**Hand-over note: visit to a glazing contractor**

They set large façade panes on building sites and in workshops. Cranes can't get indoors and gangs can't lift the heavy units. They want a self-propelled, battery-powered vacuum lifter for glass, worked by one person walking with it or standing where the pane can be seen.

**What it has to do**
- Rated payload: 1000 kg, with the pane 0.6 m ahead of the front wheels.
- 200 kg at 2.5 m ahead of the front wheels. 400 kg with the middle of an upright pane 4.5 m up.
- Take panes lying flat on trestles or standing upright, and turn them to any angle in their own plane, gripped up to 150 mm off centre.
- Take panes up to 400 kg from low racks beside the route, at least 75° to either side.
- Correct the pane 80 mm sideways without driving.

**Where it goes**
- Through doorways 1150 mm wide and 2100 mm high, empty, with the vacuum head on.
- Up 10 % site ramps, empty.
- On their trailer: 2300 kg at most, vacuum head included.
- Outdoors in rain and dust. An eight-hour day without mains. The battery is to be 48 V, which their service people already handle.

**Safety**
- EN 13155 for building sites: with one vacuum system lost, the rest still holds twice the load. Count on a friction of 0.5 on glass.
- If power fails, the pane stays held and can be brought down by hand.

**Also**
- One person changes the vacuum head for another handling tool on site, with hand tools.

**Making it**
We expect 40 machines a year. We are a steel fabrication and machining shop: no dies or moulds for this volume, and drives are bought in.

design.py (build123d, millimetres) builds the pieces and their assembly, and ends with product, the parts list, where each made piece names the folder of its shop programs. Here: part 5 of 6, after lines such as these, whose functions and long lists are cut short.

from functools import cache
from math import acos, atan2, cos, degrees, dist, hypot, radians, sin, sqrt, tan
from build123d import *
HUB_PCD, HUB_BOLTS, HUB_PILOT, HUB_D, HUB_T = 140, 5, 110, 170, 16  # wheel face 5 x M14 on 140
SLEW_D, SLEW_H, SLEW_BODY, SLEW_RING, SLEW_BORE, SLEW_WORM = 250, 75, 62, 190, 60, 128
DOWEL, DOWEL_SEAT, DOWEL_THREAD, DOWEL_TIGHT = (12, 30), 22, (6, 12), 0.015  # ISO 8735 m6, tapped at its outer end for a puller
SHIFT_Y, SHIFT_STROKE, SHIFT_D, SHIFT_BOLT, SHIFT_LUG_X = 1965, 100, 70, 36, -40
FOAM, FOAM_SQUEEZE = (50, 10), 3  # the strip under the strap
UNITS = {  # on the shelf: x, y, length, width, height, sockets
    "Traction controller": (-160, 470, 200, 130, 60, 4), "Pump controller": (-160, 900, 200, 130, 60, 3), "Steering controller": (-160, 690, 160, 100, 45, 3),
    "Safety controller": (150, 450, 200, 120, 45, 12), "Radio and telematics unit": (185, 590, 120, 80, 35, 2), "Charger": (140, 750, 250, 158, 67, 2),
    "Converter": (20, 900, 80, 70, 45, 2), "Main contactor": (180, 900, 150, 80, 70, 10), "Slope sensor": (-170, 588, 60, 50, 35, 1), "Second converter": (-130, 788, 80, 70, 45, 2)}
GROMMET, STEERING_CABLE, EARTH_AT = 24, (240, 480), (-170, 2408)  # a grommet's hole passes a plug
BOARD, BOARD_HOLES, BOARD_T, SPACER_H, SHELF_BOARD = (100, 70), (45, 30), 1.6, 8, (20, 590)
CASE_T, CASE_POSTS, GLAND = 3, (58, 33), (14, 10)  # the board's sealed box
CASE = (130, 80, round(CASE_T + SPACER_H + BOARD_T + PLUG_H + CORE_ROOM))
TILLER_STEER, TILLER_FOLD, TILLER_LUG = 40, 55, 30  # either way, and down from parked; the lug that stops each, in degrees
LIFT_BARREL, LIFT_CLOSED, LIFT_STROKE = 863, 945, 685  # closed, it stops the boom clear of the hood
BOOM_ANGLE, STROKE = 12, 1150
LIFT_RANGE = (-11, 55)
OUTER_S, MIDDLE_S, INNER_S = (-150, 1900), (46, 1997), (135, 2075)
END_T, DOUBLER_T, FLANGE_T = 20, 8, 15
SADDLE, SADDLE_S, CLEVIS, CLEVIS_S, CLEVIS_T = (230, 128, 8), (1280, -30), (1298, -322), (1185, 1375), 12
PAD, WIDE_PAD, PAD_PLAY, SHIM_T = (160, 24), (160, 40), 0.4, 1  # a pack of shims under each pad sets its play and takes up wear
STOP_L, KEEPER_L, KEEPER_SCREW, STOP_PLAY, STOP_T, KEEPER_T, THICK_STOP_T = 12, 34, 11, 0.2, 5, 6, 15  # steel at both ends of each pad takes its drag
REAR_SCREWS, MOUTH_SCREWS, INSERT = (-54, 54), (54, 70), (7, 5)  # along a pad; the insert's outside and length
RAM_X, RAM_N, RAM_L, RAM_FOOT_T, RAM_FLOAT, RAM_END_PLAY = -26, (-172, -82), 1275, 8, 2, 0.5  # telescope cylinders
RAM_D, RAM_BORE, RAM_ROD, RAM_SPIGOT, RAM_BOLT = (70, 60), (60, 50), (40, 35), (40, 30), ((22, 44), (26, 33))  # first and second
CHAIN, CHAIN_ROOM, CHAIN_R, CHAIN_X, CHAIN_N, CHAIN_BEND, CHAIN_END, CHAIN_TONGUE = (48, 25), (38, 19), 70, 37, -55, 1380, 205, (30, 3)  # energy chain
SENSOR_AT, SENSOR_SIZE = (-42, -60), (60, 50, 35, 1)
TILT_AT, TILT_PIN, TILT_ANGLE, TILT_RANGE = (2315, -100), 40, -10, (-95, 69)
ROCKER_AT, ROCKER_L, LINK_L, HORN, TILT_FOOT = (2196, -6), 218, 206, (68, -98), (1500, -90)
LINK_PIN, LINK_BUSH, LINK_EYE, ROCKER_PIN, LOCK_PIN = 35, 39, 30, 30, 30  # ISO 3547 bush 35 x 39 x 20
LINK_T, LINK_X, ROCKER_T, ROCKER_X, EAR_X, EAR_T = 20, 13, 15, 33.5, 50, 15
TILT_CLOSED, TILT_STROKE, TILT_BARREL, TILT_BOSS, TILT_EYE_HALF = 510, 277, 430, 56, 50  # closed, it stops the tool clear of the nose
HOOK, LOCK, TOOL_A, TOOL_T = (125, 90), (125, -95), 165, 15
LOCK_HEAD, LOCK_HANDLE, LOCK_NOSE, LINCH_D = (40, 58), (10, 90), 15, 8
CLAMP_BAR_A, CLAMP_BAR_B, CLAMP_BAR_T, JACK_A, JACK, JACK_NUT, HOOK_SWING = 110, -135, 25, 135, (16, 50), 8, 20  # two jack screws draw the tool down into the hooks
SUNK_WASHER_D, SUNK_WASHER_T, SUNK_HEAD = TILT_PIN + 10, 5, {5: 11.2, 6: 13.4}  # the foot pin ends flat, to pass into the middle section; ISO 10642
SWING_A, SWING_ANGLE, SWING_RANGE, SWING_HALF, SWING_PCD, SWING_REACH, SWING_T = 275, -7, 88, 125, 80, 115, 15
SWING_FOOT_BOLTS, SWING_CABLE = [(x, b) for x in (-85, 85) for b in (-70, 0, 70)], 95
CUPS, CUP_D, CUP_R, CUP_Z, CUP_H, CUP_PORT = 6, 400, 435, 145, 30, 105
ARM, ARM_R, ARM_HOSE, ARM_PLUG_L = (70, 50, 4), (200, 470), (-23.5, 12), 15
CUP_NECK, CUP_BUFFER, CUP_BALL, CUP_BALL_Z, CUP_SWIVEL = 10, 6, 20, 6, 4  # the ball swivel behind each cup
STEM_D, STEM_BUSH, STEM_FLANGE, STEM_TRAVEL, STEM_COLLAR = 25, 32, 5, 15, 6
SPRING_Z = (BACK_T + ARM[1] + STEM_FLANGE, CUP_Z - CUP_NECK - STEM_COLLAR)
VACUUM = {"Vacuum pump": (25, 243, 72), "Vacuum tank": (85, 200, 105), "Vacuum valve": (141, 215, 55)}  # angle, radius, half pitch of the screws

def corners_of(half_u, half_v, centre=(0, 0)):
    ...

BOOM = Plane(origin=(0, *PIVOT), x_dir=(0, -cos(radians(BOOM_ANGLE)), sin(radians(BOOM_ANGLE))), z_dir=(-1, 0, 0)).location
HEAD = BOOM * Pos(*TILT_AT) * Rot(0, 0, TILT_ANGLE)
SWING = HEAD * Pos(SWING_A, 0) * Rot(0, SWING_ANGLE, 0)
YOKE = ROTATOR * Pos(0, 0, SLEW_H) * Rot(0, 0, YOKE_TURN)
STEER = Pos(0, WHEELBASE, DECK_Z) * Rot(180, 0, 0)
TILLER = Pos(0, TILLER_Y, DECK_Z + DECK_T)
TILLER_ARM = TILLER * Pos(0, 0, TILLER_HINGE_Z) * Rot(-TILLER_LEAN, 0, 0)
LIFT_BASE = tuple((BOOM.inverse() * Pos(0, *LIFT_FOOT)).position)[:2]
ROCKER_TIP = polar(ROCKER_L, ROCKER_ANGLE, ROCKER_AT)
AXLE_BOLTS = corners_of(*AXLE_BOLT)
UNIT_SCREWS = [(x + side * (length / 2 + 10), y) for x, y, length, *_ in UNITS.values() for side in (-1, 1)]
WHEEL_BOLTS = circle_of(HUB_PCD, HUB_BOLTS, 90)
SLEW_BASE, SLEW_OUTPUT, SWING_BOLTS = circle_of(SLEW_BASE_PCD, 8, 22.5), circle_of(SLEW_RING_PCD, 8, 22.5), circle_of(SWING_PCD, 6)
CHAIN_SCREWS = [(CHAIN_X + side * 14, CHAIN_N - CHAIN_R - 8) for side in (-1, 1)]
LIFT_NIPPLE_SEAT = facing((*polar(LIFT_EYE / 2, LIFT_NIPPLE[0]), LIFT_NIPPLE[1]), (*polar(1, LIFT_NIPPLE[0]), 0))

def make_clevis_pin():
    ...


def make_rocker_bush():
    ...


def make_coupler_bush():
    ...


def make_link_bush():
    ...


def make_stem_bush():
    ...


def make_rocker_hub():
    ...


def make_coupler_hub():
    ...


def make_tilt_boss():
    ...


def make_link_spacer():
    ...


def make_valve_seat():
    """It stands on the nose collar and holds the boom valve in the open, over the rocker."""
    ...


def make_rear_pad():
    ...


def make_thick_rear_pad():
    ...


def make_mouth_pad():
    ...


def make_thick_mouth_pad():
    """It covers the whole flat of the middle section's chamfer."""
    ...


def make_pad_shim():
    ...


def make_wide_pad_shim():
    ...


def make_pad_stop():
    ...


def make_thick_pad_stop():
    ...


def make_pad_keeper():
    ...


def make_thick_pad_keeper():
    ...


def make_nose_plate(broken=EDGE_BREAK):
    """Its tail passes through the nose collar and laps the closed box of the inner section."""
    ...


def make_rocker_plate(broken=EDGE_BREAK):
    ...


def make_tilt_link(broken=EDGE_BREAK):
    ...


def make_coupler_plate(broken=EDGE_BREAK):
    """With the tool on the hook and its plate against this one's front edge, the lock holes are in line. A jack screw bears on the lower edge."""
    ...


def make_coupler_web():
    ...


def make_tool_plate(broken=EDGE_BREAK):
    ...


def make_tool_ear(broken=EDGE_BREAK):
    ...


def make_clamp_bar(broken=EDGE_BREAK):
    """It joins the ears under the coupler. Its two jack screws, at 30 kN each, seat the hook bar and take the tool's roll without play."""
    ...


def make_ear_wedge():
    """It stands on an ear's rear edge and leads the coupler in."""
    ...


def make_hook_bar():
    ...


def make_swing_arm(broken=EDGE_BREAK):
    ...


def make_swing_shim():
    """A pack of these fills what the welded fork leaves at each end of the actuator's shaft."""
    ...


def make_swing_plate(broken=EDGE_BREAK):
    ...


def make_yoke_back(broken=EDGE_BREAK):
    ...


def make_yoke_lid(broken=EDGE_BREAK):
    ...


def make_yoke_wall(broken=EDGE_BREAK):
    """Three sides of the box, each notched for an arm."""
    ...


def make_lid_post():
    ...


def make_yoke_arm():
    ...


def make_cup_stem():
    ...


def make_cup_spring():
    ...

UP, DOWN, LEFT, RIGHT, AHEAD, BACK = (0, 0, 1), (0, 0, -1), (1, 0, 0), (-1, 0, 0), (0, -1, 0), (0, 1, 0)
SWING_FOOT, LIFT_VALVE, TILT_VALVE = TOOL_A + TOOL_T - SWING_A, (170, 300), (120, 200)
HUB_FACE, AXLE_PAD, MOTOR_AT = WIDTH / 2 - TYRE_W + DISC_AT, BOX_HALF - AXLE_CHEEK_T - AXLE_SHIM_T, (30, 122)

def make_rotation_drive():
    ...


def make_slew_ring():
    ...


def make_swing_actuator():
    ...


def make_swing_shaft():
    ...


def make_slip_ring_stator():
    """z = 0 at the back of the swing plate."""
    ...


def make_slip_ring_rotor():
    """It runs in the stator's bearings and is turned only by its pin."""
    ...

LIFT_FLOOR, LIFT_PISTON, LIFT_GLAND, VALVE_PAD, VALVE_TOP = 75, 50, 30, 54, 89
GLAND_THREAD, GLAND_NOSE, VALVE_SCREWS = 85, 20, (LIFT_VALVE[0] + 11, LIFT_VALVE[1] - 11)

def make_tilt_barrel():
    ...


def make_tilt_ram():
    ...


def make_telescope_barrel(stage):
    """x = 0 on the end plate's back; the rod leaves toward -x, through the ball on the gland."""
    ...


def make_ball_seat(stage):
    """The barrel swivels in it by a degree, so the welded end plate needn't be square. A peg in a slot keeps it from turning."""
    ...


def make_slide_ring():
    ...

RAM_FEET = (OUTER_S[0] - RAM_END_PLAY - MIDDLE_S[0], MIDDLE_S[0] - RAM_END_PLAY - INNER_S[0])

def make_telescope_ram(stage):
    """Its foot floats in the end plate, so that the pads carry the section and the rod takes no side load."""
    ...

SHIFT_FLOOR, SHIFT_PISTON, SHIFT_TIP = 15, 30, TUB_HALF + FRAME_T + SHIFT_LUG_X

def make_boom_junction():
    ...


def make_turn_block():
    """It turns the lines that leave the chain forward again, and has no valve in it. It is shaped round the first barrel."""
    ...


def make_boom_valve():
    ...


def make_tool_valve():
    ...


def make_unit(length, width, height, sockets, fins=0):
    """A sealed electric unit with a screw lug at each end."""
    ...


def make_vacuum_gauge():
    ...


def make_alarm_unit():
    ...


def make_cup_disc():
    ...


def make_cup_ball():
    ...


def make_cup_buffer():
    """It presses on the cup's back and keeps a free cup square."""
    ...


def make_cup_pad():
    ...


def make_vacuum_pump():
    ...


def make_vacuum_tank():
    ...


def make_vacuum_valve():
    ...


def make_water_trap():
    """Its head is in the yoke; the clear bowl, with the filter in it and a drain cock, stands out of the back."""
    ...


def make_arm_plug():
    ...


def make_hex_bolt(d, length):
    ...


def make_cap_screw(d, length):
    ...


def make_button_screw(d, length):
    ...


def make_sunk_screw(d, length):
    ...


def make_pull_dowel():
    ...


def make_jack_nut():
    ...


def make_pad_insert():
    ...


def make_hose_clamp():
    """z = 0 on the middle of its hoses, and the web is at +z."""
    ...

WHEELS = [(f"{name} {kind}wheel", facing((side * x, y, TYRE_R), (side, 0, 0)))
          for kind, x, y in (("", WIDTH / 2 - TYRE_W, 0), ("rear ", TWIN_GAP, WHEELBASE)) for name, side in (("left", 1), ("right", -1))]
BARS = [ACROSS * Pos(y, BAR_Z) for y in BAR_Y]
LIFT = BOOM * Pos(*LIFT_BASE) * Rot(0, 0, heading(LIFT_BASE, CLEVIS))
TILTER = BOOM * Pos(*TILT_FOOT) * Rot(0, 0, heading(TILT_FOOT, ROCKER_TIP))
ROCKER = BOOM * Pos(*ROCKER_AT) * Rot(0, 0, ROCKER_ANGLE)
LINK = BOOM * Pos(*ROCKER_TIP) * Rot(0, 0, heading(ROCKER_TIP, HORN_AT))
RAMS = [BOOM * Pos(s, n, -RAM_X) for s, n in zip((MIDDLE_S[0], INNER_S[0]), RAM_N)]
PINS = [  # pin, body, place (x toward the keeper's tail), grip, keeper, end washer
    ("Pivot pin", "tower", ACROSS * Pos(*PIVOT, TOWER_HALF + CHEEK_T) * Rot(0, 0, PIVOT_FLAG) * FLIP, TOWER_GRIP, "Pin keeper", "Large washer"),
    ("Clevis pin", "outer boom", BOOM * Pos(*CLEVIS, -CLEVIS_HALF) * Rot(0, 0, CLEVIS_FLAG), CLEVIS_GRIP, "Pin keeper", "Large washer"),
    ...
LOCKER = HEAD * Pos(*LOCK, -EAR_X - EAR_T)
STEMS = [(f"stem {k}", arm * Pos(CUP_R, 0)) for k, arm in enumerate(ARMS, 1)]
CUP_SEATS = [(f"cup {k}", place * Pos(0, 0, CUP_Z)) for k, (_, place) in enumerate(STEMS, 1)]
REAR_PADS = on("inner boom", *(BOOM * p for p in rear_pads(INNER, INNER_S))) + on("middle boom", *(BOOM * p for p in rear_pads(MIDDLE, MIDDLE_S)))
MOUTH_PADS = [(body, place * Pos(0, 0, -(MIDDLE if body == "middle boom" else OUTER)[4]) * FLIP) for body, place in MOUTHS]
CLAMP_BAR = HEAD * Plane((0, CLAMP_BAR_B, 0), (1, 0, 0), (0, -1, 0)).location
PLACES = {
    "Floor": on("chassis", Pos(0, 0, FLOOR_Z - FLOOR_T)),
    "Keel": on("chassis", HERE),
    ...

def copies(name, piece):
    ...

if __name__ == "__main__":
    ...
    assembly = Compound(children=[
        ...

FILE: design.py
        *copies("Clevis pin", make_clevis_pin()),  # Clevis pin
        *copies("Boom junction", make_boom_junction()),  # Boom junction
        *copies("Turn block", make_turn_block()),  # Turn block
        *copies("Valve seat", make_valve_seat()),  # Valve seat
        *copies("Boom valve", make_boom_valve()),  # Boom valve
        *copies("Tool valve", make_tool_valve()),  # Tool valve
        *copies("Manifold screw", make_cap_screw(8, 60)),  # Manifold screw
        *copies("Boom angle sensor", make_unit(*SENSOR_SIZE)),  # Boom angle sensor
        *copies("Sensor screw", make_cap_screw(5, 16)),  # Sensor screw
        *copies("First barrel", make_telescope_barrel(0)),  # First barrel
        *copies("First seat", make_ball_seat(0)),  # First seat
        *copies("Slide ring", make_slide_ring()),  # Slide ring
        *copies("First ram", make_telescope_ram(0)),  # First ram
        *copies("Second barrel", make_telescope_barrel(1)),  # Second barrel
        *copies("Second seat", make_ball_seat(1)),  # Second seat
        *copies("Second ram", make_telescope_ram(1)),  # Second ram
        *copies("Seat bolt", make_hex_bolt(10, 45)),  # Seat bolt
        *copies("Rear pad", make_rear_pad()),  # Rear pad
        *copies("Thick rear pad", make_thick_rear_pad()),  # Thick rear pad
        *copies("Pad screw", make_sunk_screw(5, 10)),  # Pad screw
        *copies("Long pad screw", make_sunk_screw(5, 20)),  # Long pad screw
        *copies("Mouth pad", make_mouth_pad()),  # Mouth pad
        *copies("Thick mouth pad", make_thick_mouth_pad()),  # Thick mouth pad
        *copies("Pad insert", make_pad_insert()),  # Pad insert
        *copies("Mouth screw", make_button_screw(6, 12)),  # Mouth screw
        *copies("Long mouth screw", make_button_screw(6, 14)),  # Long mouth screw
        *copies("Pad shim", make_pad_shim()),  # Pad shim
        *copies("Wide pad shim", make_wide_pad_shim()),  # Wide pad shim
        *copies("Pad stop", make_pad_stop()),  # Pad stop
        *copies("Thick pad stop", make_thick_pad_stop()),  # Thick pad stop
        *copies("Pad keeper", make_pad_keeper()),  # Pad keeper
        *copies("Thick pad keeper", make_thick_pad_keeper()),  # Thick pad keeper
        *copies("Middle keeper screw", make_button_screw(8, 12)),  # Middle keeper screw
        *copies("Outer keeper screw", make_button_screw(8, 14)),  # Outer keeper screw
        *copies("Thick keeper screw", make_button_screw(8, 20)),  # Thick keeper screw
        *copies("Hose clamp", make_hose_clamp()),  # Hose clamp
        *copies("Tilt boss", make_tilt_boss()),  # Tilt boss
        *copies("Nose plate", make_nose_plate()),  # Nose plate
        *copies("Tilt barrel", make_tilt_barrel()),  # Tilt barrel
        *copies("Tilt ram", make_tilt_ram()),  # Tilt ram
        *copies("Rocker hub", make_rocker_hub()),  # Rocker hub
        *copies("Rocker plate", make_rocker_plate()),  # Rocker plate
        *copies("Rocker bush", make_rocker_bush()),  # Rocker bush
        *copies("Tilt link", make_tilt_link()),  # Tilt link
        *copies("Link bush", make_link_bush()),  # Link bush
        *copies("Link spacer", make_link_spacer()),  # Link spacer
        *copies("Coupler hub", make_coupler_hub()),  # Coupler hub
        *copies("Coupler plate", make_coupler_plate()),  # Coupler plate
        *copies("Coupler web", make_coupler_web()),  # Coupler web
        *copies("Coupler bush", make_coupler_bush()),  # Coupler bush
        *copies("Tool plate", make_tool_plate()),  # Tool plate
        *copies("Tool ear", make_tool_ear()),  # Tool ear
        *copies("Ear wedge", make_ear_wedge()),  # Ear wedge
        *copies("Hook bar", make_hook_bar()),  # Hook bar
        *copies("Clamp bar", make_clamp_bar()),  # Clamp bar
        *copies("Jack screw", make_hex_bolt(*JACK)),  # Jack screw
        *copies("Jack nut", make_jack_nut()),  # Jack nut
        *copies("Swing actuator", make_swing_actuator()),  # Swing actuator
        *copies("Swing shaft", make_swing_shaft()),  # Swing shaft
        *copies("Actuator bolt", make_hex_bolt(12, 30)),  # Actuator bolt
        *copies("Swing arm", make_swing_arm()),  # Swing arm
        *copies("Swing shim", make_swing_shim()),  # Swing shim
        *copies("Dowel", make_pull_dowel()),  # Dowel
        *copies("Swing plate", make_swing_plate()),  # Swing plate
        *copies("Swing bolt", make_hex_bolt(12, 35)),  # Swing bolt
        *copies("Rotation drive", make_rotation_drive()),  # Rotation drive
        *copies("Rotation ring", make_slew_ring()),  # Rotation ring
        *copies("Slip ring stator", make_slip_ring_stator()),  # Slip ring stator
        *copies("Slip ring rotor", make_slip_ring_rotor()),  # Slip ring rotor
        *copies("Yoke back", make_yoke_back()),  # Yoke back
        *copies("Yoke bolt", make_hex_bolt(12, 35)),  # Yoke bolt
        *copies("Yoke wall", make_yoke_wall()),  # Yoke wall
        *copies("Lid post", make_lid_post()),  # Lid post
        *copies("Yoke lid", make_yoke_lid()),  # Yoke lid
        *copies("Lid screw", make_button_screw(6, 12)),  # Lid screw
        *copies("Yoke arm", make_yoke_arm()),  # Yoke arm
        *copies("Arm plug", make_arm_plug()),  # Arm plug
        *copies("Stem bush", make_stem_bush()),  # Stem bush
        *copies("Cup spring", make_cup_spring()),  # Cup spring
        *copies("Cup stem", make_cup_stem()),  # Cup stem
        *copies("Cup ball", make_cup_ball()),  # Cup ball
        *copies("Cup buffer", make_cup_buffer()),  # Cup buffer
        *copies("Cup disc", make_cup_disc()),  # Cup disc
        *copies("Cup pad", make_cup_pad()),  # Cup pad
        *copies("Vacuum pump", make_vacuum_pump()),  # Vacuum pump
        *copies("Vacuum tank", make_vacuum_tank()),  # Vacuum tank
        *copies("Vacuum valve", make_vacuum_valve()),  # Vacuum valve
        *copies("Water trap", make_water_trap()),  # Water trap
        *copies("Vacuum gauge", make_vacuum_gauge()),  # Vacuum gauge
        *copies("Alarm unit", make_alarm_unit()),  # Alarm unit
    ])

    # ------------------------------------------------------------ pieces
    YELLOW, BLACK, PLATED, BLACK_ZINC, DARK = "#ffb000 paint", "#2b2d31 paint", "zinc steel", "black zinc steel", "#1d1e20 plastic"
    S355, S235, DC01, PIN_STEEL = "structural steel S355", "mild steel S235", "steel DC01", "alloy steel 42CrMo4"
    pieces = {}

    def made(material, finish, *names):
        pieces.update({name: {"folder": name.lower().replace(" ", "_"), "material": material, "finish": finish} for name in names})

    def bought(what, **parts):
        """A unit that is sold as such; each of its parts by finish, grams and threads."""
        for name, (finish, grams, *threads) in parts.items():
            pieces[name.replace("_", " ")] = {"bought": what, "finish": finish, "grams": grams, **({"threads": sum(threads, [])} if threads else {})}

    def thread(d, length, spots, way, male=False, pitch=None):
        pitch = pitch or {3: 0.5, 5: 0.8, 6: 1, 8: 1.25, 10: 1.5, 12: 1.75, 14: 2, 16: 2}[d]
        return [{"male": male, "d": d, "pitch": pitch, "from": list(p), "to": list(Vector(p) + Vector(way) * length)} for p in spots]

    made(S355, BLACK, "Floor", "Keel", "Side plate", "Front bulkhead", "Rear bulkhead", "Tail deck", "Axle cheek", "Front plate", "Steering flange", "Steering post", "Rear axle",
         "Tower cheek", "Tower front", "Tower web", "Tower back", "Shift lug", "Shift rib", "Shift sleeve", "Lift boss", "Left middle shell", "Right middle shell", "Left inner shell", "Right inner shell",
         "Middle end plate", "Inner end plate", "Middle collar", "Nose collar", "Tilt boss", "Nose plate", "Rocker hub", "Rocker plate", "Tilt link", "Coupler hub", "Coupler plate", "Coupler web",
         "Tool plate", "Tool ear", "Ear wedge", "Hook bar", "Swing arm", "Swing plate", "Yoke back", "Yoke arm", "Pad stop", "Thick pad stop", "Clamp bar", "Barrel rest", "Tiller arm")
    made(S235, BLACK, "Ledge", "Skirt tab", "Belly plate", "Centre cover", "Side cover", "Ballast plate", "Battery frame", "Battery strap", "Shelf", "Hood frame", "Yoke wall", "Lid post", "Yoke lid",
         "Chain trough", "Barrel track", "Valve seat", "Hatch cover", "Strap post")
    made(S235, YELLOW, "Pad cover")
    made(S355, YELLOW, "Left outer shell", "Right outer shell", "Outer end plate", "Outer collar", "Hose guide", "Guide seat", "Pivot boss", "Pivot doubler", "Saddle", "Clevis lug")
    made(DC01, YELLOW, "Centre strip", "Tail panel", "Tail top", "Left hood side", "Right hood side", "Left shoulder", "Right shoulder", "Left nose corner", "Right nose corner")
    made(DC01, "#141517 paint", "Boom well", "Well end")
    made(S355, PLATED, "Pin washer", "Large washer", "Ram washer", "Link spacer", "Bar cap", "Bearing retainer", "Rear hub", "Pad keeper", "Thick pad keeper")
    made(S355, BLACK_ZINC, "Pin keeper", "Sunk keeper", "Sunk washer")
    made(S355, "chrome", "Link keeper")
    made(PIN_STEEL, BLACK_ZINC, "Pivot pin", "Clevis pin", "Lift foot pin", "Tilt pin", "Rocker pin", "Tilt foot pin")
    made(PIN_STEEL, PLATED, "Lock pin", "Cup stem")
    made(PIN_STEEL, "chrome", "Shift bar", "Link pin")
    made("phosphor bronze", "bronze", "Shift bush", "Pivot bush", "Rocker bush", "Coupler bush", "Stem bush")
    made("acetal (POM)", "#55575c plastic", "Rear pad", "Thick rear pad", "Mouth pad", "Thick mouth pad", "Guide liner")
    made("stainless steel 304", "stainless steel", "Cup spring", "Axle shim", "Swing shim", "Pad shim", "Wide pad shim")
    made("FR4", "green plastic", "IO board")

    # Screws are class 10.9, those of the rear pads brass, and all but the jack screws have a locking patch; the earth screw has a ring lug and a toothed washer under its head. None of these is drawn
    for standard, names in {
            "ISO7380 M5x6": ("Anchor screw",), "ISO7380 M5x20": ("Liner screw",), "ISO7380 M6x8": ("Hatch screw",), "ISO7380 M6x10": ("Hood screw", "Earth screw", "Guide screw"),
            "ISO7380 M6x12": ("Frame screw", "Lid screw", "Mouth screw"), "ISO7380 M6x14": ("Long mouth screw",), "ISO7380 M6x16": ("Retainer screw", "Tiller screw"),
            "ISO7380 M8x12": ("Middle keeper screw",), "ISO7380 M8x14": ("Outer keeper screw",), "ISO7380 M8x16": ("Belly screw", "Cover screw", "Shelf screw", "Pin screw"),
            "ISO7380 M8x20": ("Thick keeper screw", "Link keeper screw"), "ISO7380 M8x25": ("Tiller foot screw",), "ISO7380 M10x20": ("Keeper screw",),
            "ISO10642 M5x10": ("Pad screw",), "ISO10642 M5x20": ("Long pad screw",), "ISO10642 M6x12": ("Sunk screw", "Sunk keeper screw"),
            "ISO4762 M3x6": ("Board screw",), "ISO4762 M3x10": ("Case screw",), "ISO4762 M5x10": ("Unit screw",), "ISO4762 M5x16": ("Sensor screw",), "ISO4762 M5x30": ("Chain screw",),
            "ISO4762 M8x45": ("Valve screw",), "ISO4762 M8x60": ("Manifold screw",), "ISO4017 M10x25": ("Foot bolt", "Strap bolt"), "ISO4017 M10x30": ("Flange bolt",), "ISO4017 M10x45": ("Seat bolt",),
            "ISO4017 M12x25": ("Pin bolt",), "ISO4017 M12x30": ("Bar bolt", "Actuator bolt"), "ISO4017 M12x35": ("Swing bolt", "Yoke bolt"), "ISO4017 M12x40": ("Steering bolt", "Axle bolt"),
            "ISO4017 M14x25": ("Wheel bolt",), "ISO4017 M16x40": ("Ram bolt",), "ISO4017 M16x50": ("Jack screw",), "ISO4035 M16": ("Jack nut",), "ISO4017 M16x70": ("Ballast bolt", "Valve bolt")}.items():
        pieces.update({name: {"bought": standard, "finish": PLATED} for name in names})
    pieces["Wheel bolt"]["finish"] = "blackened steel"
    for name in ("Pad screw", "Long pad screw"):
        pieces[name].update(finish="brass", material="brass C360")
    pieces["Pad insert"] = {"bought": f"INSERT M6x{INSERT[1]}", "finish": "brass"}
    pieces["Lock handle"] = {"bought": f"ISO2338 {LOCK_HANDLE[0]}x{LOCK_HANDLE[1]}", "finish": "stainless steel"}

    base_threads, ring_threads = thread(12, 22, [(*p, 0) for p in SLEW_BASE], UP), thread(12, 24, [(*p, SLEW_H) for p in SLEW_OUTPUT], DOWN)
    neck, gland = thread(22, 16, [(0, 0, 0)], DOWN, True, 1.5), [(LIFT_BARREL - LIFT_GLAND, 0, 0)]
    bought("solid rubber wheel 406 x 110 on a steel rim, 5 x 140, 1500 kg at 6 km/h", Tyre=("#6b6d6b rubber", 11000), Rim=("#2f3236 paint", 7000))
    bought("transaxle drive motor 48 V 3 kW, geared 40:1, with differential, spring-applied brake and encoder, for an axle load of 3000 kg",
           Transaxle=("#35373b paint", 56000, *(thread(12, 18, [(side * AXLE_PAD, *p) for p in AXLE_BOLTS], (-side, 0, 0)) for side in (-1, 1))),
           Drive_hub=("#3c3f44 paint", 5500, thread(14, HUB_T, [(*p, 0) for p in WHEEL_BOLTS], DOWN)))
    bought("double-row taper roller bearing 40 x 80 x 45, sealed", Bearing_cup=("steel", 600), Bearing_cone=("steel", 400))
    bought("worm slewing drive 62:1 with geared motor 48 V 400 W and absolute encoder", Steering_drive=(BLACK, 17000, base_threads), Steering_ring=("steel", 9000, ring_threads))
    bought("worm slewing drive 62:1 with orbital motor 50 cm3, holding valve and encoder", Rotation_drive=(BLACK, 15000, base_threads), Rotation_ring=("steel", 9000, ring_threads))
    bought("helical rotary actuator 180 deg, 4400 N m at 210 bar, with holding valve and angle sensor",
           Swing_actuator=(BLACK, 35000, thread(12, 20, [(SWING_FOOT, b, x) for x, b in SWING_FOOT_BOLTS], (1, 0, 0))),
           Swing_shaft=("steel", 15000, *(thread(12, 24, [(a, side * SWING_HALF, z) for a, z in SWING_BOLTS], (0, -side, 0)) for side in (-1, 1))))
    bought("slip ring 12 x 10 A, IP65, with drive pin", Slip_ring_stator=("aluminium", 300), Slip_ring_rotor=("aluminium", 200))
    bought(f"hydraulic cylinder 80/45 x {LIFT_STROKE}, 250 bar, with grooved bronze bushes in its eyes and a grease port in its foot", Lift_ram=("chrome", 13500),
           Lift_barrel=("#1f2023 paint", 15500, thread(8, 12, [(x, VALVE_PAD, 0) for x in VALVE_SCREWS], (0, -1, 0)), thread(GLAND_THREAD, GLAND_NOSE, gland, (-1, 0, 0), pitch=2),
                        thread(6, 10, [LIFT_NIPPLE_SEAT.position], -LIFT_NIPPLE_SEAT.z_axis.direction)),
           Lift_gland=("chrome", 1200, thread(GLAND_THREAD, GLAND_NOSE, gland, (-1, 0, 0), True, 2)))
    bought("double counterbalance valve block, 250 bar, with a manual lowering screw and two pressure sensors for the load limiter", Lift_valve=(PLATED, 3200))
    bought(f"hydraulic cylinder 80/40 x {TILT_STROKE}, 250 bar, with PTFE-lined eyes, CAN valve section 24 V, double holding valve and stroke sensor", Tilt_barrel=(BLACK, 10500), Tilt_ram=("chrome", 5500))
    bought(f"self-lubricating wrapped bush ISO 3547, {LINK_PIN} x {LINK_BUSH} x {LINK_T}, PTFE and bronze on steel, 140 MPa at slow swing", Link_bush=("bronze", 35))
    for stage, (name, fed, grams, more) in enumerate((("First", "fed through its hollow rod, with a polyamide slide ring on its cap", (12200, 10000, 1000), {"Slide_ring": ("#e8e2cf plastic", 12)}),
                                                      ("Second", "with ports and holding valve at its cap", (10400, 9000, 850), {}))):
        bought(f"hydraulic cylinder {RAM_BORE[stage]}/{RAM_ROD[stage]} x {STROKE}, 250 bar, in a ball-seated flange, {fed}, with stroke sensor", **more,
               **{f"{name}_barrel": (BLACK, grams[0]), f"{name}_ram": ("chrome", grams[1], thread(16, 36, [(RAM_FEET[stage], 0, 0)], (1, 0, 0))), f"{name}_seat": (PLATED, grams[2])})
    bought("rod-end port block G1/4 with double holding valve, 250 bar", First_valve=(PLATED, 1700))
    bought(f"hydraulic cylinder 60/30 x {SHIFT_STROKE}, 250 bar, with holding valve and stroke sensor",
           Shift_barrel=(BLACK, 4000), Shift_ram=("chrome", 1500, thread(16, 30, [(SHIFT_TIP, 0, 0)], (-1, 0, 0))))
    bought(f"energy chain {CHAIN_ROOM[0]} x {CHAIN_ROOM[1]} inside, radius {CHAIN_R}, 1.5 m, with crossbars that open and end brackets", Chain_anchor=(DARK, 60),
           Energy_chain=(DARK, 900, thread(5, 12, [(INNER_S[0] + END_T, n, -x) for x, n in CHAIN_SCREWS], (1, 0, 0))))
    bought(f"linch pin DIN 11023, {LINCH_D} mm, with spring ring", Linch_pin=(PLATED, 33), Linch_ring=(PLATED, 7))
    bought(f"pull dowel ISO 8735 {DOWEL[0]} m6 x {DOWEL[1]}, hardened, with air flat", Dowel=("steel", 24, thread(*DOWEL_THREAD, [(0, 0, DOWEL[1])], DOWN)))
    bought(f"self-adhesive EPDM foam strip {FOAM[0]} x {FOAM[1]}, 35 kPa at 30 %", Strap_foam=("black rubber", 70))
    bought("deep-cycle AGM battery 12 V 200 Ah, with insulating caps on its posts", Battery=("#70757c plastic", 60000))
    bought("hydraulic power unit 48 V 4 kW, enclosed, gear pump 8.5 L/min at 230 bar, 250 bar relief valve, 18 L tank with return filter", Power_unit=("aluminium", 42000))
    bought("hand pump 250 bar, 12 cm3 a stroke, with non-return and relief valves and a loose lever", Hand_pump=(PLATED, 3000))
    bought("proportional CAN valve bank 24 V, 3 sections with manual overrides for lift, side shift and boom supply, with port reliefs and sensor inputs", Valve_bank=(PLATED, 12000))
    bought("junction block G1/4 with sealed sockets and a CAN valve section, 24 V, with manual override, for the first extension", Boom_junction=(PLATED, 3000))
    bought("return block G1/4, two passages and a sealed cable way, 250 bar", Turn_block=(PLATED, 1700))
    bought("CAN valve block G1/4, 1 section with manual override, 24 V, for the second extension, with through ports", Boom_valve=(PLATED, 4200))
    bought("CAN valve block, 2 sections, 24 V, with ISO 16028 couplings, a 210 bar reducing valve, and port reliefs at 210 bar for swing and 165 bar for rotation", Tool_valve=(PLATED, 3700))
    bought("CAN inclinometer 24 V", Boom_angle_sensor=(DARK, 200))
    bought("two-axis safety inclinometer 24 V, CAN", Slope_sensor=(DARK, 200))
    bought("motor controller 48 V 250 A with brake output", Traction_controller=("aluminium", 2400))
    bought("motor controller 48 V 200 A", Pump_controller=("aluminium", 2400))
    bought("motor controller 48 V 30 A", Steering_controller=("aluminium", 900))
    bought("two-channel safety controller with load limiter, CAN, and two decoupled 24 V inputs", Safety_controller=(DARK, 1100))
    bought("radio receiver and telematics unit 24 V, CAN", Radio_and_telematics_unit=(DARK, 400))
    bought("battery charger 230 V to 48 V 18 A, with mains fuse and fan", Charger=("aluminium", 1900))
    bought("DC converter 48 V to 24 V 20 A", Converter=("aluminium", 600))
    bought("DC converter 48 V to 24 V 15 A", Second_converter=("aluminium", 550))
    bought("puck antenna for the remote and the mobile network, panel neck M22", Antenna=(DARK, 110, neck))
    bought("cable gland M22 x 1.5 for a 7 cable, IP68", Cable_gland=(DARK, 15, neck))
    bought("tiller pivot with steering-angle sensor, centring and return springs, brake switches at both ends of its fold, and the head's cable led through",
           Tiller_foot=(BLACK, 1900), Tiller_swivel=(BLACK, 1100), Tiller_socket=(BLACK, 1500))
    bought("tiller head 24 V, CAN, IP65, with spring-centred butterfly throttle, belly switch and two rocker keys", Tiller_head=("#4d535c plastic", 1500),
           Throttle_wing=("#ff9500 plastic", 50), Belly_switch=("#c8324a plastic", 40), Tiller_key=("#ff9500 plastic", 10))
    bought("main contactor 48 V 250 A with 160 A main fuse, minus bar and a fuse for each outlet", Main_contactor=(DARK, 1000))
    bought("emergency stop button M22, two channels", Stop_button=("#d01818 plastic", 60, neck))
    bought("key isolator switch M22 for the contactor's coil and both converters, two poles, 48 V 20 A", Isolator=("#d01818 plastic", 90, neck))
    bought("panel inlet M22, 230 V 10 A with earth, IP67", Charging_inlet=("#1f4fa0 plastic", 60, neck))
    bought("stack lamp 24 V 3 W, three tiers, with sounder", Lamp_body=(DARK, 180, neck), Lamp_lens=("#e8e8e6 plastic", 20))
    bought("panel nut M22 x 1.5", Panel_nut=(DARK, 4, thread(22, 6, [(0, 0, 0)], UP, pitch=1.5)))
    bought("recessed snap-in handle 125 x 90", Handle=("#34353a plastic", 90))
    bought("grease nipple DIN 71412 A, M6", Grease_nipple=(PLATED, 3, thread(6, 5.5, [(0, 0, 0)], DOWN, True)))
    bought(f"split rubber grommet for a 10 cable in a {GROMMET} hole", Grommet=("black rubber", 8))
    bought("drain fitting M22 x 1.5 with strainer and hose tail", Well_drain=(DARK, 20, neck))
    bought(f"domed rubber push-on cap for a {SUNK_WASHER_D} washer", Pin_cap=("#3a3d42 rubber", 18))
    bought(f"rubber end plug for tube {ARM[0]} x {ARM[1]} x {ARM[2]}, with a sealed way for a 10 hose", Arm_plug=("black rubber", 50))
    bought(f"die-cast box {CASE[0]} x {CASE[1]} x {CASE[2] + CASE_T}, IP67, with gasket and four cable glands", Case_lid=("aluminium", 110),
           Board_case=("aluminium", 260, thread(3, 10, [(*p, CASE[2]) for p in corners_of(*CASE_POSTS)], DOWN)))
    bought("weld-on hose clamp for 3 x 10, rubber lined", Hose_clamp=(BLACK, 40))
    bought(f"hexagon spacer M3 x {SPACER_H}, male and female", Board_spacer=("brass", 2, thread(3, CASE_T + 5, [(0, 0, 0)], DOWN, True), thread(3, SPACER_H - 2, [(0, 0, SPACER_H)], DOWN)))
    bought("suction cup 400, EPDM on aluminium, G1/4 port, on a ball swivel with M16 stud and rubber buffer", Cup_disc=("aluminium", 2400), Cup_pad=("#b3bec6 rubber", 1600),
           Cup_ball=(PLATED, 120, thread(16, 22, [(0, 0, -CUP_NECK)], DOWN, True)), Cup_buffer=("black rubber", 7))
    bought("two-stage diaphragm vacuum pump 24 V 60 W, 30 L/min, -90 kPa, with non-return valve", Vacuum_pump=("aluminium", 1500))
    bought("vacuum reserve tank 1 L", Vacuum_tank=("aluminium", 600))
    bought("vacuum valve block with a latching two-coil valve for suction and release, 2 x 24 V 8 W, pressure switch (pump on at -75 kPa, off at -85), and gauge ports on the cups' side", Vacuum_valve=("aluminium", 800))
    bought("vacuum filter with water trap, clear bowl and drain cock", Water_trap=("#c9ced2 plastic", 150))

    bought("vacuum gauge 50 mm, -100 to 0 kPa, panel neck M22", Vacuum_gauge=(DARK, 90, neck))
    bought("vacuum and power-loss alarm 24 V, panel neck M22, with its own vacuum switch at -70 kPa, a mute input, sounder, lamp and protected cell", Alarm_unit=(DARK, 120, neck))
    pieces["Handle"]["material"], pieces["Tyre"]["material"], pieces["Cup pad"]["material"] = "PA6", "rubber NR", "rubber EPDM"
    pieces["Grommet"]["material"], pieces["Hose clamp"]["material"], pieces["Linch ring"]["material"] = "rubber NBR", S235, "spring steel"
    pieces["Strap foam"]["material"], pieces["Slide ring"]["material"] = "foam", "PA6"
    pieces["Linch ring"]["flexible"] = True
    pieces["Arm plug"]["material"] = pieces["Pin cap"]["material"] = pieces["Cup buffer"]["material"] = "rubber EPDM"

    def each(name, *numbers):
        return [f"{name}-{k}" for k in numbers or range(1, len(PLACES[name]) + 1)]

    bodies = {"chassis": []}
    for name, places in PLACES.items():
        for copy, (body, _) in zip(each(name), places):
            bodies.setdefault(body, []).append(copy)

    # ------------------------------------------------------------ joins: all welds are MAG; those of the hood and the seams of the boom are ground flush
    def all_to(how, name, *others):
        """Every copy of a piece, joined to every copy of the others."""
        return [[a, b, how] for other in others for a in each(name) for b in each(other)]

    def in_turn(how, name, other, share=1):
        """Each copy of a piece to its own copy of the other; `share` of them to one."""
        return [[a, each(other)[k // share], how] for k, a in enumerate(each(name))]

    def pin_copy(row, column):
        """The name and number of a pin's own copy, or of its keeper or end washer."""
        name = PINS[row][column]
        return name, sum(other[column] == name for other in PINS[:row + 1])

    MOUTH_PAD_NAMES, KEEPER_NAMES = [*each("Mouth pad"), *each("Thick mouth pad")], [*each("Pad keeper"), *each("Thick pad keeper")]
    MOUTH_SHIMS, MOUTH_STOPS = each("Pad shim")[len(REAR_PADS):] + each("Wide pad shim"), each("Pad stop")[-10:] + each("Thick pad stop")[-2:]
    joins = [
        *all_to("weld", "Side plate", "Floor", "Front bulkhead", "Rear bulkhead", "Tail deck"), *all_to("weld", "Floor", "Front bulkhead", "Rear bulkhead", "Battery frame", "Strap post"),
        *all_to("weld", "Keel", "Floor", "Front bulkhead", "Rear bulkhead"), *all_to("weld", "Well end", "Boom well"),
        *all_to("weld", "Tail deck", "Rear bulkhead"), *all_to("weld", "Axle cheek", "Front bulkhead", "Front plate", "Ledge"), *all_to("weld", "Ledge", "Front bulkhead"),
        *in_turn("weld", "Skirt tab", "Side plate"), *all_to("weld", "Boom well", "Hood frame"), *all_to("weld", "Steering post", "Steering flange", "Rear axle"),
        *in_turn("press", "Bearing cup", "Rear hub"), *all_to("press", "Bearing cone", "Rear axle"),
        *all_to("weld", "Tower cheek", "Tower front", "Tower web", "Tower back", "Shift sleeve"), *all_to("weld", "Shift lug", "Shift sleeve"), *in_turn("weld", "Lift boss", "Tower cheek"),
        *all_to("weld", "Shift rib", "Shift lug"), *([rib, "Tower cheek-2", "weld"] for rib in each("Shift rib")), *in_turn("press", "Shift bush", "Shift sleeve", 2),
        *([*each(*pin_copy(row, 0)), *each(*pin_copy(row, 4)), "weld"] for row in range(len(PINS))), *all_to("press", "Lock handle", "Lock pin"),
        *([stop, f"{'Left' if place.position.X > 0 else 'Right'} {body.split()[0]} shell-1", "weld"] for name in ("Pad stop", "Thick pad stop") for stop, (body, place) in zip(each(name), PLACES[name])),
        *(join for name in ("outer", "middle", "inner") for join in (
            *all_to("weld", f"Left {name} shell", f"Right {name} shell"), *all_to("weld", f"{name.title()} end plate", f"Left {name} shell", f"Right {name} shell"))),
        *all_to("weld", "Outer collar", "Left outer shell", "Right outer shell"), *all_to("weld", "Middle collar", "Left middle shell", "Right middle shell"),
        *all_to("weld", "Nose collar", "Left inner shell", "Right inner shell", "Nose plate"), *all_to("weld", "Valve seat", "Nose collar"),
        *([insert, pad, "press"] for insert, pad in zip(each("Pad insert"), (pad for pad in MOUTH_PAD_NAMES for _ in MOUTH_SCREWS))),  # set with heat
        *all_to("weld", "Chain trough", "Left inner shell"), *all_to("weld", "Right inner shell", "Barrel track", "Barrel rest"), *all_to("glue", "Strap foam", "Battery strap"),
        ["Grommet-1", "Rear bulkhead-1", "press"], ["Grommet-2", "Swing arm-1", "press"], ["Pin cap-1", "Sunk washer-1", "press"],
        *all_to("weld", "Outer end plate", "Guide seat"), *all_to("weld", "Saddle", "Left outer shell", "Right outer shell"),
        *all_to("weld", "Pivot boss", "Pivot doubler", "Left outer shell", "Right outer shell"), *all_to("press", "Pivot bush", "Pivot boss"), *([lug, "Saddle-1", "weld"] for lug in each("Clevis lug")),
        *([f"{name}-{k}", f"{side} {section} shell-1", "weld"] for name, section in (("Pivot doubler", "outer"), ("Tilt boss", "inner"), ("Nose plate", "inner"), ("Hose clamp", "inner")) for k, side in ((1, "Right"), (2, "Left"))),
        *all_to("weld", "Rocker hub", "Rocker plate"), *all_to("press", "Rocker bush", "Rocker hub"), *in_turn("press", "Link bush", "Tilt link", 2),
        *all_to("weld", "Coupler plate", "Coupler hub", "Coupler web"), *all_to("press", "Coupler bush", "Coupler hub"),
        *all_to("weld", "Tool ear", "Tool plate", "Hook bar", "Clamp bar"), *all_to("weld", "Clamp bar", "Tool plate"),
        *in_turn("weld", "Ear wedge", "Tool ear", 2), *all_to("weld", "Swing arm", "Swing plate"),
        *([dowel, (*each("Swing arm"), "Swing plate-1", "Yoke back-1")[k // 2], "press"] for k, dowel in enumerate(each("Dowel"))),
        *all_to("weld", "Yoke back", "Yoke arm", "Lid post", "Yoke wall"), *in_turn("press", "Stem bush", "Yoke arm"), *in_turn("press", "Arm plug", "Yoke arm"),
        ["Yoke wall-1", "Yoke wall-2", "weld"], *([f"Yoke wall-{k}", arm, "weld"] for k, arms in ((1, (6, 1, 2)), (2, (3, 4, 5))) for arm in each("Yoke arm", *arms)),
        *(join for k, side in ((1, "Left"), (2, "Right")) for join in (
            *all_to("weld", f"{side} shoulder", f"{side} hood side", f"{side} nose corner"), *all_to("weld", f"{side} hood side", f"{side} nose corner"),
            [f"Tail top-{k}", f"{side} hood side-1", "weld"], *([handle, f"{side} hood side-1", "snap"] for handle in each("Handle", 2 * k - 1, 2 * k)))),
    ]

    # ------------------------------------------------------------ joints
    def way(frame, *direction):
        return (frame * Pos(*direction)).position - frame.position

    def joint(name, kind, parent, child, frame, axis=UP, span=None, **more):
        return {"name": name, "type": kind, "on": parent, "moves": child, "at": frame.position, "axis": way(frame, *axis), **({"range": list(span)} if span else {}), **more}

    ALONG = (1, 0, 0)
    lift_out, tilt_out = dist(LIFT_BASE, CLEVIS) - LIFT_CLOSED, dist(TILT_FOOT, ROCKER_TIP) - TILT_CLOSED
    joints = [
        *(joint(body, "hinge", "steering" if "rear" in body else "chassis", body, Pos(place.position), ALONG) for body, place in WHEELS),
        joint("steer", "hinge", "chassis", "steering", STEER, DOWN, (-80, 80)),
        joint("tiller steer", "hinge", "chassis", "tiller swivel", TILLER, UP, (-TILLER_STEER, TILLER_STEER), holds_by=["Tiller foot-1", "Tiller swivel-1"]),
        joint("tiller fold", "hinge", "tiller swivel", "tiller", TILLER_ARM, RIGHT, (0, TILLER_FOLD), holds_by=["Tiller swivel-1", "Tiller socket-1"]),
        joint("side shift", "slide", "chassis", "tower", BARS[0], UP, (-SHIFT_STROKE / 2, SHIFT_STROKE / 2)),
        joint("lift", "hinge", "tower", "outer boom", BOOM, UP, (a - BOOM_ANGLE for a in LIFT_RANGE)),
        joint("lift cylinder", "hinge", "tower", "lift barrel", LIFT),
        joint("lift stroke", "slide", "lift barrel", "lift ram", LIFT, ALONG, (-lift_out, LIFT_STROKE - lift_out)),
        joint("extension 1", "slide", "outer boom", "middle boom", RAMS[0], ALONG, (0, STROKE)),
        joint("extension 2", "slide", "middle boom", "inner boom", RAMS[1], ALONG, (0, STROKE)),
        joint("tilt", "hinge", "inner boom", "coupler", HEAD, UP, (a - TILT_ANGLE for a in TILT_RANGE)),
        joint("rocker", "hinge", "inner boom", "rocker", ROCKER),
        joint("link", "hinge", "rocker", "link", LINK),
        joint("tilt cylinder", "hinge", "inner boom", "tilt barrel", TILTER),
        joint("tilt stroke", "slide", "tilt barrel", "tilt ram", TILTER, ALONG, (-tilt_out, TILT_STROKE - tilt_out)),
        joint("swing", "hinge", "coupler", "swing", SWING, (0, 1, 0), (-SWING_RANGE - SWING_ANGLE, SWING_RANGE - SWING_ANGLE)),
        joint("rotation", "hinge", "swing", "yoke", YOKE),
        *(joint(body, "slide", "yoke", body, place, DOWN, (0, STEM_TRAVEL)) for body, place in STEMS),
        *(joint(body, "ball", f"stem {k}", body, place * Pos(0, 0, CUP_BALL_Z), UP, (-CUP_SWIVEL, CUP_SWIVEL), holds_by=[f"Cup buffer-{k}", f"Cup disc-{k}"]) for k, (body, place) in enumerate(CUP_SEATS, 1)),
    ]
    loops = [{"between": between, "at": frame.position, "axis": way(BOOM, *UP)}
             for between, frame in ((["lift ram", "outer boom"], BOOM * Pos(*CLEVIS)), (["link", "coupler"], HEAD * Pos(*HORN)), (["tilt ram", "rocker"], LINK))]
    stops = [{"joint": name, "at": at, "between": [f"{unit} barrel-1", f"{unit} ram-1"]}
             for name, unit, span in (("side shift", "Shift", (-SHIFT_STROKE / 2, SHIFT_STROKE / 2)), ("extension 1", "First", (0, STROKE)), ("extension 2", "Second", (0, STROKE))) for at in span]
    stops += [{"joint": f"stem {k}", "at": at, "between": [stop, f"Stem bush-{k}"]} for k in range(1, CUPS + 1) for at, stop in ((0, f"Pin washer-{k + 3}"), (STEM_TRAVEL, f"Cup stem-{k}"))]
    stops += [{"joint": f"tiller {name}", "at": at, "between": ["Tiller swivel-1", f"Tiller {other}-1"]}
              for name, other, span in (("steer", "foot", (-TILLER_STEER, TILLER_STEER)), ("fold", "socket", (0, TILLER_FOLD))) for at in span]
    springs = [{"copy": f"Cup spring-{k}", "from": ["yoke", (place * Pos(0, 0, SPRING_Z[0])).position], "to": [body, (place * Pos(0, 0, SPRING_Z[1])).position]} for k, (body, place) in enumerate(STEMS, 1)]

    # Cylinders are rated at 230 bar and relieved at 250; the side shift's ports are relieved at 140 and 200 bar, which gives 40 kN either way.
    # The tool valve reduces the head's supply to 210 bar, the swing actuator's rating, and relieves the rotation motor at 165 bar, which gives 2800 N m behind the worm.
    # Lift and tilt are rated at the lever that they have as drawn. Tilt keeps 7.6 kN m at its lower end and 5.9 at its upper, 1.3 times what 1000 kg asks there
    # The extensions are rated as they push, and pull 36 and 23 kN. Only the wheels have a brake proper; the rest hold by valve or worm
    drives = [{"joint": name, "by": by, "rated": rated, "peak": peak, "speed": speed, "brake": True} for name, by, rated, peak, speed in (
        ("left wheel", ["Transaxle-1", "Drive hub-1"], 250, 750, 310), ("right wheel", ["Transaxle-1", "Drive hub-2"], 250, 750, 310),
        ("steer", ["Steering drive-1", "Steering ring-1"], 550, 1100, 15), ("side shift", ["Shift barrel-1", "Shift ram-1"], 39000, 42000, 10),
        ("lift", ["Lift barrel-1", "Lift ram-1"], 72000, 78000, 2.5), ("extension 1", ["First barrel-1", "First ram-1"], 65000, 70000, 50),
        ("extension 2", ["Second barrel-1", "Second ram-1"], 45000, 49000, 60), ("tilt", ["Tilt barrel-1", "Tilt ram-1"], 13000, 14000, 5),
        ("swing", ["Swing actuator-1", "Swing shaft-1"], 4400, 4400, 5), ("rotation", ["Rotation drive-1", "Rotation ring-1"], 2000, 2800, 12))]

    # ------------------------------------------------------------ order of assembly
    OUT, IN, ABOVE, BELOW = (way(BOOM, *d) for d in (ALONG, RIGHT, BACK, AHEAD))
    FACE = way(YOKE, *UP)

    def put(names, direction=None, travel=60):
        names = [names] if isinstance(names, str) else names
        return {"put": names, "from": direction, "travel": travel} if direction else {"put": names}

    def fit(name, *numbers, travel=60, sense=1):
        """Copies that come in along their own axis; those that look the same way in one step."""
        steps = {}
        for copy in each(name, *numbers):
            direction = way(PLACES[name][int(copy.rpartition("-")[2]) - 1][1], 0, 0, sense)
            steps.setdefault(tuple(round(c, 6) + 0.0 for c in direction), []).append(copy)
        return [put(names, direction, travel) for direction, names in steps.items()]

    def group(name, *steps):
        return {"group": name, "steps": list(steps)}

    SCREW_OF = {"Pin keeper": "Keeper screw", "Link keeper": "Link keeper screw", "Sunk keeper": "Sunk keeper screw", "Pin washer": "Pin screw", "Large washer": "Pin bolt", "Sunk washer": "Sunk screw"}
    PIVOT_ROW, CLEVIS_ROW, LIFT_ROW, TILT_ROW, ROCKER_ROW, FOOT_ROW, TIP_ROW, HORN_ROW = range(len(PINS))

    def pinned(row):
        """A pin gets its keeper, goes in, and is screwed at both ends."""
        (pin, k), (flag, m), (end, n) = (pin_copy(row, column) for column in (0, 4, 5))
        name, (place, grip) = f"{pin} {k}".lower(), PINS[row][2:4]
        return [group(name, put(f"{pin}-{k}"), *fit(flag, m, travel=20)), put(f"@{name}", way(place, *DOWN), grip + 10),
                *fit(SCREW_OF[flag], m, travel=30), *fit(end, n, travel=20), *fit(SCREW_OF[end], n, travel=30)]

    def mouth_pads_in(first, *screws):
        """Six pads get their inserts and shims, are slid in at the mouth against their stops and are shut in by their keepers. They are changed the same way, with the boom run out."""
        six, travel = slice(first, first + 6), PAD[0] + KEEPER_L + STOP_L + 10
        return [put(MOUTH_STOPS[six], OUT, travel),
                *(step for k in range(first, first + 6) for step in (
                    group(f"mouth pad {k + 1}", put(MOUTH_PAD_NAMES[k]), *fit("Pad insert", 2 * k + 1, 2 * k + 2, travel=20, sense=-1), put(MOUTH_SHIMS[k], way(MOUTH_PADS[k][1], *DOWN), 20)),
                    put(f"@mouth pad {k + 1}", OUT, travel))),
                put(KEEPER_NAMES[six], OUT), *(step for name in screws for step in fit(name, travel=30))]

    def boxed_board(k, travel=60):
        four = range(4 * k - 3, 4 * k + 1)
        return [step for name, *numbers in (("Board case", k), ("Board spacer", *four), ("IO board", k), ("Board screw", *four), ("Case lid", k), ("Case screw", *four))
                for step in fit(name, *numbers, travel=travel)]

    def shells(name):
        return [put(f"Right {name} shell-1"), put(f"Left {name} shell-1", LEFT, 120)]

    def hood_half(k, side, out):
        return group(f"{side} hood".lower(), put(f"{side} hood side-1"), put(f"Tail top-{k}", UP), put(f"{side} shoulder-1", UP, 120), put(f"{side} nose corner-1", AHEAD, 120),
                     put(each("Handle", 2 * k - 1, 2 * k), out, 40), *([put(["Lamp body-1", *each("Lamp lens")], UP), *fit("Panel nut", 1)] if k == 1 else []))

    order = [
        put("Floor-1"), put("Keel-1", DOWN), put("Battery frame-1", UP), put(each("Strap post"), UP), put("Side plate-1", LEFT), put("Side plate-2", RIGHT), put("Front bulkhead-1", AHEAD), put("Rear bulkhead-1", UP, 560), put("Tail deck-1", UP, 200),
        put("Axle cheek-1", LEFT), put("Axle cheek-2", RIGHT), put("Front plate-1", AHEAD), put("Ledge-1", UP, 100), put("Skirt tab-1", LEFT), put("Skirt tab-2", RIGHT),
        *fit("Grommet", 1, travel=25), *fit("Earth screw", travel=20),
        put(["Transaxle-1", *each("Drive hub")], DOWN, 320), put(each("Axle shim"), DOWN, 170), *fit("Axle bolt", travel=110), put("Belly plate-1", DOWN), *fit("Belly screw"),
        put(["Centre cover-1", *each("Side cover")], AHEAD, 20), *fit("Cover screw", travel=25),
        put(["Steering drive-1", "Steering ring-1"], DOWN, 400), *fit("Steering bolt", *range(1, 9)),
        group("steering post", put("Steering flange-1"), put("Steering post-1", DOWN), put("Rear axle-1", LEFT, 150)), put("@steering post", DOWN), *fit("Steering bolt", *range(9, 17)),
        *(step for k, out in ((1, LEFT), (2, RIGHT)) for step in (
            group(f"rear hub {k}", put(f"Rear hub-{k}"), put([f"Bearing cup-{k}", f"Bearing cone-{k}"], out), put(f"Bearing retainer-{k}", out), *fit("Retainer screw", *range(4 * k - 3, 4 * k + 1))),
            put(f"@rear hub {k}", out, 80))),
        *fit("Large washer", 4, 5), *fit("Pin bolt", 4, 5),
        *(put([f"Tyre-{k}", f"Rim-{k}"], out, 130) for k, out in enumerate((LEFT, RIGHT) * 2, 1)), *fit("Wheel bolt"),
        *(put(plate, UP, 560) for plate in each("Ballast plate")), *fit("Ballast bolt", travel=200),
        put(["Power unit-1", "Valve bank-1"], UP, 560), *fit("Foot bolt"), *fit("Hand pump", travel=70), *fit("Manifold screw", 9, 10, travel=70),
        put(each("Battery"), UP, 300), group("strap", put("Battery strap-1"), put("Strap foam-1", DOWN)), put("@strap", UP), *fit("Strap bolt"),
        group("tower", put("Tower cheek-2"), put(each("Shift sleeve"), LEFT, 60), put(each("Shift rib"), LEFT, 300), put("Shift lug-1", LEFT, 220), put(["Tower back-1", "Tower web-1", "Tower front-1"], LEFT), put("Tower cheek-1", LEFT),
              *fit("Lift boss", travel=120), *fit("Shift bush", travel=80), *fit("Grease nipple", 1, 2, travel=880)),
        put("@tower", UP, 200), put(each("Shift bar"), LEFT, 620), *fit("Bar cap"), *fit("Bar bolt"),
        put(["Shift barrel-1", "Shift ram-1"], RIGHT, 280), *fit("Flange bolt"), *fit("Ram bolt", 1, travel=380),
        group("lift cylinder", put(["Lift barrel-1", "Lift gland-1", "Lift ram-1"]), put("Lift valve-1", way(LIFT, *BACK)), *fit("Valve screw"), *fit("Grease nipple", 7, travel=20)),
        put("@lift cylinder", way(LIFT, *ALONG), 400), *pinned(LIFT_ROW), *fit("Pin cap", travel=20),
        group("boom",
              *shells("outer"), group("outer end", put("Outer end plate-1"), put("Guide seat-1", IN)), put("@outer end", IN),
              put("Pivot boss-1", ABOVE, 100), put("Pivot doubler-1", RIGHT), put("Pivot doubler-2", LEFT), put("Outer collar-1", OUT, 100), put("Outer collar-2", OUT),
              put(each("Saddle"), BELOW), put(each("Clevis lug"), BELOW), *fit("Pivot bush", travel=70), *mouth_pads_in(6, "Long mouth screw", "Outer keeper screw", "Thick keeper screw"),
              group("middle boom",
                    *shells("middle"), put("Middle end plate-1", IN), put("Middle collar-1", OUT), *fit("Pad stop", *range(13, 21)), *fit("Thick pad stop", 1, 2, 3, 4),
                    *mouth_pads_in(0, "Mouth screw", "Middle keeper screw"), put("Guide liner-1", IN), *fit("Liner screw", 1, 2),
                    group("inner boom",
                          put("Left inner shell-1"), put(["Chain trough-1", "Hose clamp-2"], RIGHT, 80),
                          group("right inner half", put("Right inner shell-1"), put(["Barrel track-1", "Barrel rest-1", "Hose clamp-1"], LEFT, 80)), put("@right inner half", RIGHT, 120),
                          put("Inner end plate-1", IN), *fit("Tilt boss"), put("Nose collar-1", OUT, 130), put(each("Nose plate"), OUT, 180), put("Valve seat-1", ABOVE), *fit("Pad stop", *range(1, 13)),
                          put("Guide liner-2", IN), *fit("Liner screw", 3, 4), {"put": ["Energy chain-1", "Chain anchor-1"], "in_place": "threaded"}, *fit("Chain screw"),
                          put("Hose guide-1", IN, 1200), *fit("Anchor screw"),
                          group("tilt linkage",
                                group("rocker", put("Rocker hub-1"), put("Rocker plate-1", RIGHT), put("Rocker plate-2", LEFT), *fit("Rocker bush"), *fit("Grease nipple", 5, travel=20)), put("@rocker"),
                                *(step for k in (1, 2) for step in (group(f"link {k}", put(f"Tilt link-{k}"), *fit("Link bush", 2 * k - 1, 2 * k)), put(f"@link {k}", BELOW, 80))),
                                put(["Tilt barrel-1", "Tilt ram-1"], IN, 100), *pinned(TIP_ROW)),
                          put("@tilt linkage", OUT, 900), *pinned(FOOT_ROW), *pinned(ROCKER_ROW),
                          put(["Second barrel-1", "Second seat-1", "Second ram-1"], IN, RAM_L + 20), *fit("Seat bolt", 5, 6, 7, 8), *fit("Turn block", travel=70), *fit("Boom valve", travel=70), *fit("Manifold screw", 3, 4, 7, 8, travel=80),
                          *fit("Pad shim", *range(1, 7)), *fit("Rear pad", *range(1, 7)), *fit("Pad screw", *range(1, 13)), *fit("Hatch cover", 2, 3), *fit("Hatch screw", *range(5, 13))),
                    put("@inner boom", OUT, 2300), *fit("Ram washer"), *fit("Ram bolt", 2),
                    put(["First barrel-1", "First seat-1", "Slide ring-1", "First ram-1"], IN, RAM_L + 20), *fit("Seat bolt", 1, 2, 3, 4), *fit("Hatch cover", 1), *fit("Hatch screw", 1, 2, 3, 4),
                    *fit("Pad shim", *range(7, 13)), *fit("Rear pad", *range(7, 11)), *fit("Thick rear pad"), *fit("Pad screw", *range(13, 21)), *fit("Long pad screw")),
              put("@middle boom", OUT, 2200), *fit("Guide screw"), put(["First valve-1", "Boom junction-1", "Boom angle sensor-1"], IN, 300), *fit("Valve bolt", travel=90),
              *fit("Manifold screw", 1, 2, travel=80), *fit("Sensor screw", 1, 2), *fit("Pad cover"), *fit("Hatch screw", *range(13, 17))),
        put("@boom", ABOVE, 500), *pinned(PIVOT_ROW), *pinned(CLEVIS_ROW), *fit("Grease nipple", 3, 4, travel=20),
        group("coupler", put("Coupler hub-1"), put("Coupler plate-1", RIGHT), put("Coupler web-1", LEFT), put("Coupler plate-2", LEFT), *fit("Coupler bush"), *fit("Grease nipple", 6, travel=20)),
        put("@coupler", way(HEAD, *ALONG), 200), *pinned(TILT_ROW), put("Link spacer-1", BELOW), *pinned(HORN_ROW),
        group("head",
              put("Tool plate-1"), put(each("Tool ear"), way(HEAD, *RIGHT)), put(each("Ear wedge"), way(HEAD, *RIGHT)), put("Hook bar-1", LEFT, 160), *fit("Clamp bar"),
              put(["Swing actuator-1", "Swing shaft-1"], way(HEAD, *ALONG)), *fit("Actuator bolt"),
              group("rotator", put("Swing plate-1"), put(each("Swing arm"), -FACE), *fit("Grommet", 2, travel=50), put(["Rotation drive-1", "Rotation ring-1"], FACE),
                    *fit("Dowel", 5, 6, travel=130), *fit("Swing bolt", *range(13, 21)),
                    put(["Slip ring stator-1", "Slip ring rotor-1"], -FACE, 300), *fit("Sensor screw", 3, 4)),
              put("@rotator", FACE, 200), put(each("Swing shim"), way(SWING, *UP), 140), *fit("Dowel", 1, 2, 3, 4), *fit("Swing bolt", *range(1, 13)),
              put("Tool valve-1", way(HEAD, *BACK), 120), *fit("Manifold screw", 5, 6, travel=80),
              group("yoke", put("Yoke back-1"), put(each("Yoke arm"), FACE), put(each("Lid post"), FACE), put("Yoke wall-1", FACE, 120), put("Yoke wall-2", FACE, 120), *fit("Stem bush", travel=70)),
              put("@yoke", FACE), *fit("Dowel", 7, 8, travel=130), *fit("Yoke bolt", travel=120), *fit("Arm plug", travel=25),
              *fit("Vacuum gauge"), *fit("Alarm unit"), *fit("Panel nut", 8, 9, 10, 11, travel=45), put([copy for name in (*VACUUM, "Water trap") for copy in each(name)], FACE, 160),
              *fit("Unit screw", *range(len(UNIT_SCREWS) + 1, len(PLACES["Unit screw"]) + 1), travel=120), *boxed_board(2, 120), *boxed_board(3, 120), put("Yoke lid-1", FACE),
              *(step for k in range(1, CUPS + 1) for step in (
                  group(f"cup {k}", put(f"Cup stem-{k}"), put([f"Cup {part}-{k}" for part in ("ball", "buffer", "disc", "pad")], FACE)), put(f"Cup spring-{k}", FACE, 80), put(f"@cup {k}", FACE, 150))),
              *fit("Pin washer", *range(4, 10)), *fit("Pin screw", *range(4, 10)), *fit("Lid screw")),
        {**put("@head", way(HEAD, *BACK), 300), "turn": {"at": (HEAD * Pos(*HOOK)).position, "axis": way(HEAD, *UP), "angle": HOOK_SWING}},
        group("lock pin", put("Lock pin-1"), *fit("Lock handle", travel=80)), put("@lock pin", LEFT, 180), put(["Linch pin-1", "Linch ring-1"], way(LOCKER, *BACK), 50),
        *(step for k in (1, 2) for step in (group(f"jack {k}", put(f"Jack screw-{k}"), *fit("Jack nut", k, sense=-1, travel=45)), put(f"@jack {k}", way(CLAMP_BAR, *UP), 45))),
        group("shelf", put("Shelf-1"), put([f"{name}-1" for name in UNITS], UP), *fit("Unit screw", *range(1, len(UNIT_SCREWS) + 1)), *boxed_board(1)),
        put("@shelf", UP, 100), *fit("Shelf screw"),
        group("hood frame", put("Hood frame-1"), put("Boom well-1", BACK), put(each("Well end"), BACK, 620), *fit("Well drain"), *fit("Panel nut", 7)), put("@hood frame", UP, 170), *fit("Frame screw"),
        group("tail panel", put("Tail panel-1"), put(["Stop button-1", "Isolator-1", "Charging inlet-1", "Cable gland-1"], BACK), *fit("Antenna"), *fit("Panel nut", *range(2, 7))), put("@tail panel", UP, 120),
        hood_half(1, "Left", LEFT), put("@left hood", LEFT, 300), hood_half(2, "Right", RIGHT), put("@right hood", RIGHT, 300),
        put("Centre strip-1", (0, -0.6, 0.8), 100), *fit("Hood screw", travel=25),
        put(["Tiller foot-1", "Tiller swivel-1", "Tiller socket-1"], UP), *fit("Tiller foot screw", travel=30), *fit("Tiller arm", travel=80),
        put(["Tiller head-1", "Belly switch-1", *each("Throttle wing"), *each("Tiller key")], way(TILLER_ARM, *UP), 80), *fit("Tiller screw", travel=25),
    ]
